**Background**

Teaching and research laboratories mix, steam-sterilise, store and pour small batches of media, buffers and reagents. They need a reusable 50 mL bottle that shares closures and holders with the ware they already own. It is a mid-priced product: it must survive years of washing, but it is bought by the box.

**Goals**

- Hold 50 mL with at least 10 mL of free space above it.
- Show 20, 30 and 40 mL to within 10%.
- Pour without the last drop running down the outside.
- Stay tight when filled and turned upside down, after closing by hand at 2 N·m.
- Open in no more than three turns.
- Let steam in and out during sterilising while the closure stays held on.
- Come apart by hand for washing.

**Constraints**

- Volume: 100,000 a year.
- Neck: GL32 round thread, 31.7 × 4 mm, one start, right hand. Other GL32 closures must fit.
- Body: 46 ± 0.5 mm across, for existing racks, baths and shaker clamps.
- Height closed: at most 105 mm. Mass empty: at most 120 g.
- Clear opening: at least 15 mm, for pipettes and funnel stems.
- Strong hands close it with up to 2.8 N·m.
- Must not tip on a 10° slope, full or empty.
- Steam at 121 °C for 20 minutes, many times over; use from −40 to 140 °C.
- Everything that touches the sample must bear water, ethanol and dilute bleach.
- It is not a pressure vessel and is never heated shut.

The maker is a laboratory-ware firm with a toolroom, machining, plastics moulding, tube working, glass forming, annealing, printing and assembly. Outside suppliers cover rubber, metal pressings, castings, coatings and packaging.

# The design

## What the brief loads

Four cases size the bottle:

- **Heat.** Every piece sees up to 140 °C, and plastic grows far more than glass.
- **Closing.** At 2.8 N·m the thread pulls the cap down hard. I take friction at 0.2 and set aside 0.45 N·m for a seal that drags. The rest acts on 6.4 mm (thread 15.3 mm × 0.275, plus seat 11 mm × 0.2): 2,350 / 6.4 ≈ 370 N.
- **Scatter.** Formed glass varies, so I allow ±0.2 mm on the mouth. The plastic must give.
- **Pouring.** A film of liquid must break at the lip.

## Fitting 50 mL into a 46 mm body

The body is fixed at 46 mm, so the wall sets the rest. At 3 mm the inside is 40 mm across and 10 mL raise the level by 8 mm. A 5 mm wall would be tougher, but adds about 10 cm³ of glass, or 22 g, and breaks the 120 g limit.

Heights above the bench:

| Feature | mm |
|---|---|
| Inside floor | 5.5 |
| Level at 50 mL | 46.4 |
| Shoulder begins to turn in | 47 |
| Thread | 72 to 82 |
| Rim | 87 |
| Top of cap | 91 |

The shoulder slopes at 45°. A 60° slope would pour as well but adds 7 mm of height and the glass to go with it. A flat shoulder would hold back the last of the liquid.

The bottle stands on 40 low bumps on a 37 mm circle, around a shallow push-up. If the bottom plate runs the bumps together, they become one bead 0.25 mm high, which stands equally well.

## Sealing a mouth that varies

| Option | For | Against |
|---|---|---|
| Soft liner in the cap | Forgives a rough rim | Another piece and material against the sample; traps media |
| Flat seat on the rim only | Simplest cap | Depends wholly on thread pull, which fades as plastic relaxes |
| **Thin plug in the bore, then a seat on the rim** | Two seals in one piece | Plug drags during the last quarter turn |

I take the third. The plug is 17.3 mm across in a 17 mm bore. Its wall tapers from 0.8 to 0.5 mm, so it bends instead of jamming. A 45° cone in the mouth leads it in. In a 16.8 mm bore it is 0.5 mm tight, a strain of 3%; in a 17.2 mm bore 0.1 mm remains.

The seat is a ring of 22 mm mean diameter and 0.8 mm wide. It stops the cap and carries the thread's pull: 370 N / 55 mm² = 6.7 MPa. Wet, at a friction of 0.1 and without drag, it could be 800 N and 14.5 MPa, against a yield of about 25 MPa at room temperature. Stopping the skirt on the neck instead would leave the rim's contact to the glass's height tolerance.

The thread engages for 2.5 turns. Its lead angle is 2.4°, against about 13° of friction, so the cap stays where it is left. One turn back lifts the plug 1.1 mm above the rim, and steam leaves through the thread's play, 0.3 mm a side. One and a half turns still hold the cap.

## Breaking the last drop

Water wets glass, so a bare glass lip lets the film creep round and down. A polypropylene edge wets poorly, and it can be moulded much finer than glass can be formed. I therefore put a separate ring on the lip. Glue would touch the sample and stop the ring coming off for washing, so it snaps on.

- **Dish.** It rises outward at 12° to an edge 0.25 mm thick, so what is left drains back over the rim.
- **Barb.** It measures 24.8 mm across and passes a 25.75 mm crest on the lip, stretching 3.9%.
- **Grip.** The glass below the crest is undercut at 22°. The barb sits there 0.6 mm tight, which pulls the dish down on the rim.
- **Heat.** At 140 °C the ring grows 25 × 0.00015 × 120 = 0.45 mm, which leaves 0.15 mm, less any set. On a lip 0.2 mm small it would be loose, so the lip must be held closer or the barb made tighter.
- **Diameter.** The ring is 28.6 mm across, to pass the cap's thread crests at about 29.6 mm.

## A scale that does not weaken the glass

Engraved lines would notch the wall and start cracks. The lines are fired enamel on smooth glass, at 22.5, 30.5 and 38.4 mm.

## Materials and making at 100,000 a year

Glass shows the level and stays clear through years of steam and washing; borosilicate is chosen for heat. With the surface 50 K colder than the wall's mean, its stress is about 64,000 × 3.3×10⁻⁶ × 50 / 0.8 = 13 MPa. Soda-lime glass, cheaper to form, would see about 40 MPa.

| Piece | Material | Process | What it asks of the shape |
|---|---|---|---|
| Bottle | Borosilicate glass 3.3 | Blown in a split mould; neck ring and plunger form thread, lip and mouth; annealed, screen-printed, fired | Round corners, a coarse round thread, a 29.5 mm bead for handling |
| Cap | PP medical, blue | Injection moulded on one core that unscrews; gated in the middle of the roof | Draft, a plug with no undercut, parting at the flange's foot |
| Pouring ring | PP medical, blue | Injection moulded; an outer sleeve draws first, then the barb strips off the core | A small undercut, a thin skirt, gates in the foot, which touches nothing |

Working the bottle from tube would avoid the large moulds, but lip, thread and base would each need a further hot operation.

The cap has 28 rounded ribs standing about 1 mm proud, and a flange at its foot. At 42.2 mm it stays inside the body's diameter. Both GL32 threads are drawn as plain 32 mm cylinders, with the helix specified separately.

No component is bought in finished.

## Putting it together

1. Wash the annealed, printed bottle; gauge its thread and bore.
2. Press the ring on, dish up, until it snaps in all round.
3. Screw the cap on with a torque-limited chuck.
4. Leak-test samples upside down.

## Check against the brief

| Target | Verdict |
|---|---|
| 50 mL plus 10 mL free | Met: 66 mL to the brim |
| Marks within 10% | To be tested: at 20 mL the allowance is 1.6 mm of height, and blown floors vary |
| No drip down the outside | To be tested |
| Tight upside down at 2 N·m | To be tested |
| Three turns or fewer | Met: 2.5 |
| Vents with cap held | Met: one turn back, 1.5 turns engaged |
| Apart by hand | To be tested: the ring may need about 80 N pulled straight, less if peeled |
| GL32 neck | Thread specified, still to be gauged; other closures to be tested over the pouring ring, which stands 0.8 mm above the rim. A flat liner would land on the ring first, so the ring must come off for it |
| Body 46 ± 0.5 mm | Nominally 46 mm, or 46.1 mm over the enamel as drawn; the scatter of blown glass is to be tested |
| Height 105 mm | Met: 91 mm |
| Mass 120 g | Met: 105 g (glass 42.5 cm³ × 2.23, plus 10 g of plastic) |
| Opening 15 mm | Met: 16.8 mm at the smallest |
| 2.8 N·m | Seat stays below yield; thread and skirt to be worked out, whole cap to be tested |
| 10° slope | Met: the centre of mass would have to be 18.4 / tan 10° = 104 mm up, above the bottle |
| Steam at 121 °C, years of washing, use from −40 to 140 °C | To be tested over repeated cycles |
| Water, ethanol, dilute bleach | Met at room temperature: borosilicate glass and polypropylene resist all three |
| Mid-priced, 100,000 a year | Not shown: piece and mould costs to be worked out |

Weak spots still open:

- **Plug drag.** At an estimated 4 N per mm of seal, drag is 4 × 53 × 0.2 × 8.5 ≈ 360 N·mm. A cruder estimate gives 1.7 to 3.4 N·m, which could use up the whole closing torque. It is the first thing to measure; if that estimate holds, the plug must be made thinner or less tight.
- **Cold.** At −40 °C the plug shrinks 0.16 mm. In the largest bore it then no longer touches, and the seat seals alone; the bore must be held to 17.1 mm at most. Polypropylene is also brittle there, so a grade toughened for cold is needed.
- **Relaxation.** The plug takes some set with time, still to be measured. If the cap is heated shut by mistake, the bottle may burst or scald: it must cool untouched, then be retightened. The cap still needs a warning.
- **Ring entry.** The ring's 24.9 mm foot lands only just below the lip's rounded edge, which ends at 24.87 mm. A foot that lands on the rounding can curl under, so the foot must open to 25.1 mm, to clear a lip 0.2 mm large; until then the press may have to start on one side.
- **Pouring edge.** It lies inside the neck thread's diameter, so a very slow pour may wet the thread. If it does, the edge must be made thinner.
- **Thick neck.** A 17 mm bore inside a GL32 thread leaves over 7 mm of glass at the crests, against 3 mm in the wall. Annealing must be set by the neck.

design.py (build123d, millimetres) builds the pieces and their assembly, and ends with product, the parts list, where each made piece names the folder of its shop programs. Its other words: bodies: what moves as one, the first standing still; joints: a tree, each at 0 in the pose drawn; after: joints that move first; holds_by: the pair that keeps a setting, or hand, or load; flexible: thin and springy; stops: copies that meet at the end of a range; order: each copy with the way it comes from, and how far; show: about six seconds of the product at work; yearly: how many are made in a year; spec: the ratings, loads, sizes and flows of such a product.

FILE: design.py
"""Media bottle, 50 mL: a borosilicate bottle with a GL32 neck, a linerless PP screw cap and a PP pouring ring."""
from math import pi, radians, tan

from build123d import *


height = 91
blend_r = 0.3

# GL32 round thread (DIN 168-1) of neck and cap, one start, right hand, 1.36 deep, running out in the cones at its ends.
# The neck is 31.7 and the cap 32.3, and steam vents through that play; both are drawn plain at 32
thread_d, pitch, turns = 32, 4, 2.5
thread_top = 82
thread_foot = thread_top - turns * pitch

# Bottle
body_d, wall = 46, 3
heel_d, heel_z, heel_r, heel_blend = 44, 8, 4.5, 25
push_up, push_up_d, push_up_flat_d, push_up_r = 1.5, 33, 23, 8
floor_z, floor_r = 5.5, 7.5
# The standing ring is stippled; a round mould runs its bumps together into one bead
bumps, bump_circle_d, bump_r, bump_h = 40, 37, 1, 0.25
shoulder_z, shoulder_angle, shoulder_r = 49.5, 45, 6
neck_d, neck_r = 26.8, 5
bead_d, bead_z, bead_h, bead_r, bead_foot_h = 29.5, 65, 1.5, 0.8, 2.6
rim_z, bore_d, mouth_d, mouth_r = 87, 17, 20.6, 0.5  # the mouth is a 45 degree cone
lip_d, lip_top_d, lip_h, lip_r, crest_r = 26, 24.6, 2.2, 0.6, 2  # a cone that leads the ring on to its crest
groove_d, groove_r, undercut = 24.4, 0.8, 22  # the ring's barb bears on the undercut below the crest
crest_z = rim_z - lip_h

# Graduation; its angles run to the right from the front.
marks_ml = (20, 30, 40)
mark_from, mark_angle, mark_w, enamel = 3, 19, 0.5, 0.1

# Cap. The grip takes a matt grain from the mould and is drawn smooth
cap_d, cap_h, cap_edge_r, draft = 37.8, 24, 1, 0.5
flange_d, flange_h, flange_r = 41.4, 4, 1.5
edge_d, edge_h = 42.2, 0.6
ribs, ribs_d, rib_r, rib_h, rib_top_r, rib_root_r = 28, 39.8, 1.8, 23.8, 1.4, 0.7
roof, roof_r, inner_draft = 2.5, 1, 2
lead_in_d, lead_in_h = 34.6, 3
# The plug is a thin lip, drawn free: the mouth's cone leads it in, and it seals 0.3 tight in the bore.
# Then the seat lands on the rim, where it stops the cap, bears the thread's pull and seals a second time.
plug_d, plug_h, plug_root, plug_tip, plug_r = 17.3, 4.4, 0.8, 0.5, 0.3
seat_d, seat_w = 22, 0.8
cap_z = height - cap_h

# Pouring ring, drawn free. Its barb reaches 0.5 a side under the lip's crest and is 0.6 tight across the undercut.
# That is more than the 0.45 that it grows by 140 C, so hot or cold it draws the dish down on the rim, where it seals.
ring_d, ring_h, ring_rise, ring_wall, ring_land = 28.6, 4, 0.8, 0.4, 0.25  # passes the cap's thread
dish_d, flare_h, flare_r = 23.4, 1, 0.8  # the dish drains onto the rim
ring_foot_d, barb_d, barb_z, pocket_r = 24.9, 24.7, 0.25, 1.2
ring_z = rim_z + ring_rise - ring_h


def level(ml):
    """Height of the surface of so many mL: a cylinder, less the glass in the floor's rounded corner."""
    r = body_d / 2 - wall
    corner = 2 * pi * floor_r**2 * ((1 - pi / 4) * r - (5 / 6 - pi / 4) * floor_r)
    return floor_z + (1000 * ml + corner) / (pi * r**2)


def shoulder_at(d):
    """Height at which the shoulder has narrowed to the diameter d."""
    return shoulder_z + (body_d - d) / 2 * tan(radians(shoulder_angle))


def lean(rise, angle=inner_draft):
    """What a drafted wall loses over its rise."""
    return rise * tan(radians(angle))


def half_section(corners):
    """A sketch in the XZ plane through corners (r, z), rounded where they are (r, z, radius)."""
    with BuildSketch(Plane.XZ) as section:
        Polygon(*[c[:2] for c in corners], align=None)
        for r, z, radius in (c for c in corners if len(c) == 3):
            fillet(section.vertices().sort_by_distance((r, z, 0))[0], radius)
    return section.sketch


bottle_outside = [
    (0, push_up), (push_up_flat_d / 2, push_up, push_up_r), (push_up_d / 2, bump_h, push_up_r),  # base
    (heel_d / 2, bump_h, heel_r), (body_d / 2, heel_z, heel_blend),  # heel
    (body_d / 2, shoulder_z, shoulder_r), (neck_d / 2, shoulder_at(neck_d), neck_r),  # shoulder
    (neck_d / 2, bead_z - bead_foot_h / 2, bead_r), (bead_d / 2, bead_z - bead_h / 2, bead_r),  # bead
    (bead_d / 2, bead_z + bead_h / 2, bead_r), (neck_d / 2, bead_z + bead_foot_h / 2, bead_r),
    (neck_d / 2, thread_foot - pitch, wall), (thread_d / 2, thread_foot), (thread_d / 2, thread_top),  # GL32 neck
    (groove_d / 2, crest_z - lean((lip_d - groove_d) / 2, 90 - undercut), groove_r),  # groove of the ring
    (lip_d / 2, crest_z, crest_r), (lip_top_d / 2, rim_z, lip_r), (seat_d / 2, rim_z)]  # lip
shoulder_drop = lean(wall, shoulder_angle / 2)
bottle_inside = [
    (0, floor_z), (body_d / 2 - wall, floor_z, floor_r),
    (body_d / 2 - wall, shoulder_z - shoulder_drop, shoulder_r - wall),
    (bore_d / 2, shoulder_at(bore_d + 2 * wall) - shoulder_drop, neck_r + wall),
    (bore_d / 2, rim_z - (mouth_d - bore_d) / 2, mouth_r), (mouth_d / 2, rim_z, mouth_r)]


def make_bottle():
    scale_plane = Plane.XZ.rotated((0, 0, mark_from - 90))
    low, high = level(marks_ml[0]), level(marks_ml[-1])
    with BuildPart() as bottle:
        revolve(half_section(bottle_outside + bottle_inside[::-1]))
        # bumps of the standing ring
        with Locations((0, 0, bump_r)), PolarLocations(bump_circle_d / 2, bumps):
            Sphere(bump_r, rotation=(90, 0, 0))
        # a line at each volume
        with BuildSketch(scale_plane):
            with Locations([(body_d / 2, level(ml)) for ml in marks_ml]):
                Rectangle(2 * enamel, mark_w)
        revolve(revolution_arc=mark_angle)
        # the upright that joins them
        with BuildSketch(scale_plane):
            with Locations((body_d / 2, (low + high) / 2)):
                Rectangle(2 * enamel, high - low)
        revolve(revolution_arc=360 * mark_w / (pi * body_d))
    return bottle.part


ceiling, seat_z = cap_h - roof, rim_z - cap_z
seat_out, seat_in, seat_lean = (seat_d + seat_w) / 2, (seat_d - seat_w) / 2, lean(ceiling - seat_z)
cap_cup = [(0, edge_h), (cap_d / 2, edge_h), (cap_d / 2 - lean(cap_h, draft), cap_h, cap_edge_r), (0, cap_h)]
cap_flange = [
    (0, 0), (edge_d / 2, 0), (edge_d / 2, edge_h / 2), (flange_d / 2, edge_h),  # edge at the foot
    (flange_d / 2 - lean(flange_h, draft), flange_h, flange_r), (0, flange_h)]
cap_rib = [(0, edge_h), (rib_r, edge_h), (rib_r - lean(rib_h, draft), rib_h, rib_top_r), (0, rib_h)]
cap_room = [
    (0, 0), (lead_in_d / 2, 0), (lead_in_d / 2 - lean(lead_in_h), lead_in_h),  # lead-in
    (thread_d / 2, thread_foot - cap_z), (thread_d / 2, ceiling, roof_r),  # GL32 cap
    (seat_out + seat_lean, ceiling, blend_r), (seat_out, seat_z),  # seat
    (seat_in, seat_z), (seat_in - seat_lean, ceiling, blend_r),
    (plug_d / 2 + lean(plug_h, draft), ceiling, blend_r), (plug_d / 2, ceiling - plug_h, plug_r),  # plug
    (plug_d / 2 - plug_tip, ceiling - plug_h), (plug_d / 2 - plug_root, ceiling, roof_r), (0, ceiling)]


def make_cap():
    with BuildPart() as cap:
        revolve(half_section(cap_cup))
        # grip
        rib = revolve(half_section(cap_rib), mode=Mode.PRIVATE)
        with PolarLocations(ribs_d / 2 - rib_r, ribs, start_angle=180 / ribs):
            add(rib)
        fillet(cap.edges(Select.NEW).filter_by(lambda edge: edge.bounding_box().size.Z > cap_h / 2), rib_root_r)
        revolve(half_section(cap_flange))
        revolve(half_section(cap_room), mode=Mode.SUBTRACT)
    return cap.part


ring_outside = [
    (ring_foot_d / 2 + ring_wall, 0), (lip_d / 2 + ring_wall, crest_z - ring_z, crest_r),  # skirt
    (lip_d / 2 + ring_wall + lean(lip_h, draft), ring_h - flare_h, flare_r), (ring_d / 2, ring_h - ring_land)]
ring_dish = [(ring_d / 2, ring_h), (dish_d / 2, rim_z - ring_z + ring_land)]  # from the pouring edge inward
ring_inside = [
    (dish_d / 2, rim_z - ring_z), (lip_top_d / 2, rim_z - ring_z, lip_r),  # lies on the rim
    (lip_d / 2, crest_z - ring_z, pocket_r), (barb_d / 2, barb_z, blend_r), (ring_foot_d / 2, 0)]  # barb


def make_pouring_ring():
    with BuildPart() as ring:
        revolve(half_section(ring_outside + ring_dish + ring_inside))
    return ring.part


if __name__ == "__main__":
    assembly = Compound(children=[
        Location((0, 0, 0)) * make_bottle(),  # Bottle-1
        Location((0, 0, ring_z)) * make_pouring_ring(),  # Pouring ring-1
        Location((0, 0, cap_z)) * make_cap(),  # Cap-1
    ])

neck_thread = {"male": True, "d": thread_d, "pitch": pitch, "from": [0, 0, thread_foot], "to": [0, 0, thread_top]}
cap_thread = {"male": False, "d": thread_d, "pitch": pitch,
              "from": [0, 0, thread_foot - cap_z], "to": [0, 0, ceiling - roof_r]}

# The cap vents after one turn, and at "free" it leaves the thread and is lifted straight off.
vent, free = 360, 360 * turns
blue = "#252e9b plastic"
on_axis = {"on": "bottle", "at": [0, 0, rim_z], "axis": [0, 0, 1], "comes_out": True}
seal, snap = ["Cap-1", "Bottle-1"], ["Pouring ring-1", "Bottle-1"]
by_body = {"grip": "Bottle-1", "at": [body_d / 2, 0, level(30)], "by": ["weight"], "source": "worked"}
by_cap = {"grip": "Cap-1", "at": [ribs_d / 2, 0, height - cap_h / 2], "hold": "Bottle-1", "source": "worked"}
by_thread = {**by_cap, "joint": "cap", "by": [seal], "source": "peaks from a general chart for 33 mm closures; rise worked"}
by_ring = {"joint": "ring", "grip": "Pouring ring-1", "at": [ring_d / 2, 0, ring_z + ring_h - ring_land],
           "hold": "Bottle-1", "by": [snap], "source": "worked"}
# Curves are N against mm, or N mm against degrees: the seat breaks away, the plug drags, then the thread runs free.
plug_touches, plug_enters, seat_lands = 95, 75, 10  # degrees before the cap is shut
plug_drag = [[seat_lands, 450], [plug_enters, 260], [plug_touches, 15]]
breakaway = [[0, 0], [3, 1100], *plug_drag]

product = {
    "name": "Glass media bottle, 50 mL, GL32 screw cap",
    "yearly": 100000,
    "pieces": {
        "Bottle": {"folder": "bottle", "material": "borosilicate glass 3.3", "finish": "clear", "threads": [neck_thread]},
        "Pouring ring": {"folder": "pouring_ring", "material": "PP medical", "finish": blue, "flexible": True},
        "Cap": {"folder": "cap", "material": "PP medical", "finish": blue, "threads": [cap_thread]}},
    "bodies": {"bottle": ["Bottle-1"], "ring": ["Pouring ring-1"], "cap": ["Cap-1"]},
    "joints": [
        {"name": "cap", "type": "screw", "moves": "cap", **on_axis, "pitch": pitch, "range": [0, free], "holds_by": seal},
        {"name": "ring", "type": "slide", "moves": "ring", **on_axis, "range": [0, ring_h], "after": {"cap": free},
         "holds_by": snap}],
    "stops": [{"joint": "cap", "at": 0, "between": seal}, {"joint": "ring", "at": 0, "between": snap}],
    "order": [{"put": ["Bottle-1"]},
              {"put": ["Pouring ring-1"], "from": [0, 0, 1], "travel": ring_h},
              {"put": ["Cap-1"], "from": [0, 0, 1], "travel": cap_h}],
    "show": [{"move": {"cap": free}, "seconds": 3}, {"move": {"cap": 0}, "seconds": 3}],
    "spec": {
        "size": [body_d, body_d, height], "grams": 105,
        "mates": [["Bottle-1", "GL32 neck"], ["Cap-1", "GL32 cap"]],
        "wetted": ["Bottle-1", "Cap-1", "Pouring ring-1"],
        "meets": ["water", "ethanol", "bleach", "autoclave"], "range_c": [-40, 140],
        "loads": [{"joint": "cap", "newton_metres": 2.8}],
        # No pressure vessel: the 0.1 bar is a leak test. The way out is the open mouth; the vent is left out
        "flows": [{"of": "water", "bar": 0.1, "in": [0, 0, level(30)], "out": [0, 0, height + roof],
                   "open": {"cap": free}, "shut": {"cap": 0}, "bore": 16}],
        "acts": [
            {"act": "lift", **by_body, "curve": [[0, 0], [1, 1.5], [100, 1.5]]},  # with 50 mL in it
            {"act": "screw cap open", "from": 0, "to": free, **by_thread, "curve": [*breakaway, [free, 5]]},
            {"act": "lift cap off", **by_cap, "mate": "GL32 neck", "by": ["weight"], "curve": [[0, 0.1], [cap_h / 2, 0.1]]},
            {"act": "pour", **by_body, "curve": [[0, 0], [45, -4], [90, -8], [120, -7]]},  # N mm against tilt
            {"act": "screw cap close", "from": free, "to": 0, **by_thread,
             "curve": [[free, 5], *plug_drag[::-1], [0, 2000]]},
            {"act": "loosen cap for the autoclave", "from": 0, "to": vent, **by_thread, "curve": [*breakaway, [vent, 5]]},
            {"act": "pull pouring ring off", "from": 0, "to": ring_h, **by_ring,
             "curve": [[0, 0], [0.3, 80], [1, 40], [1.5, 0], [ring_h, 0]]},
            {"act": "press pouring ring on", "from": ring_h, "to": 0, **by_ring,
             "curve": [[ring_h, 0], [2.8, 0], [1.6, 110], [0.7, 0], [0.3, -25], [0, 0]]}]},
}
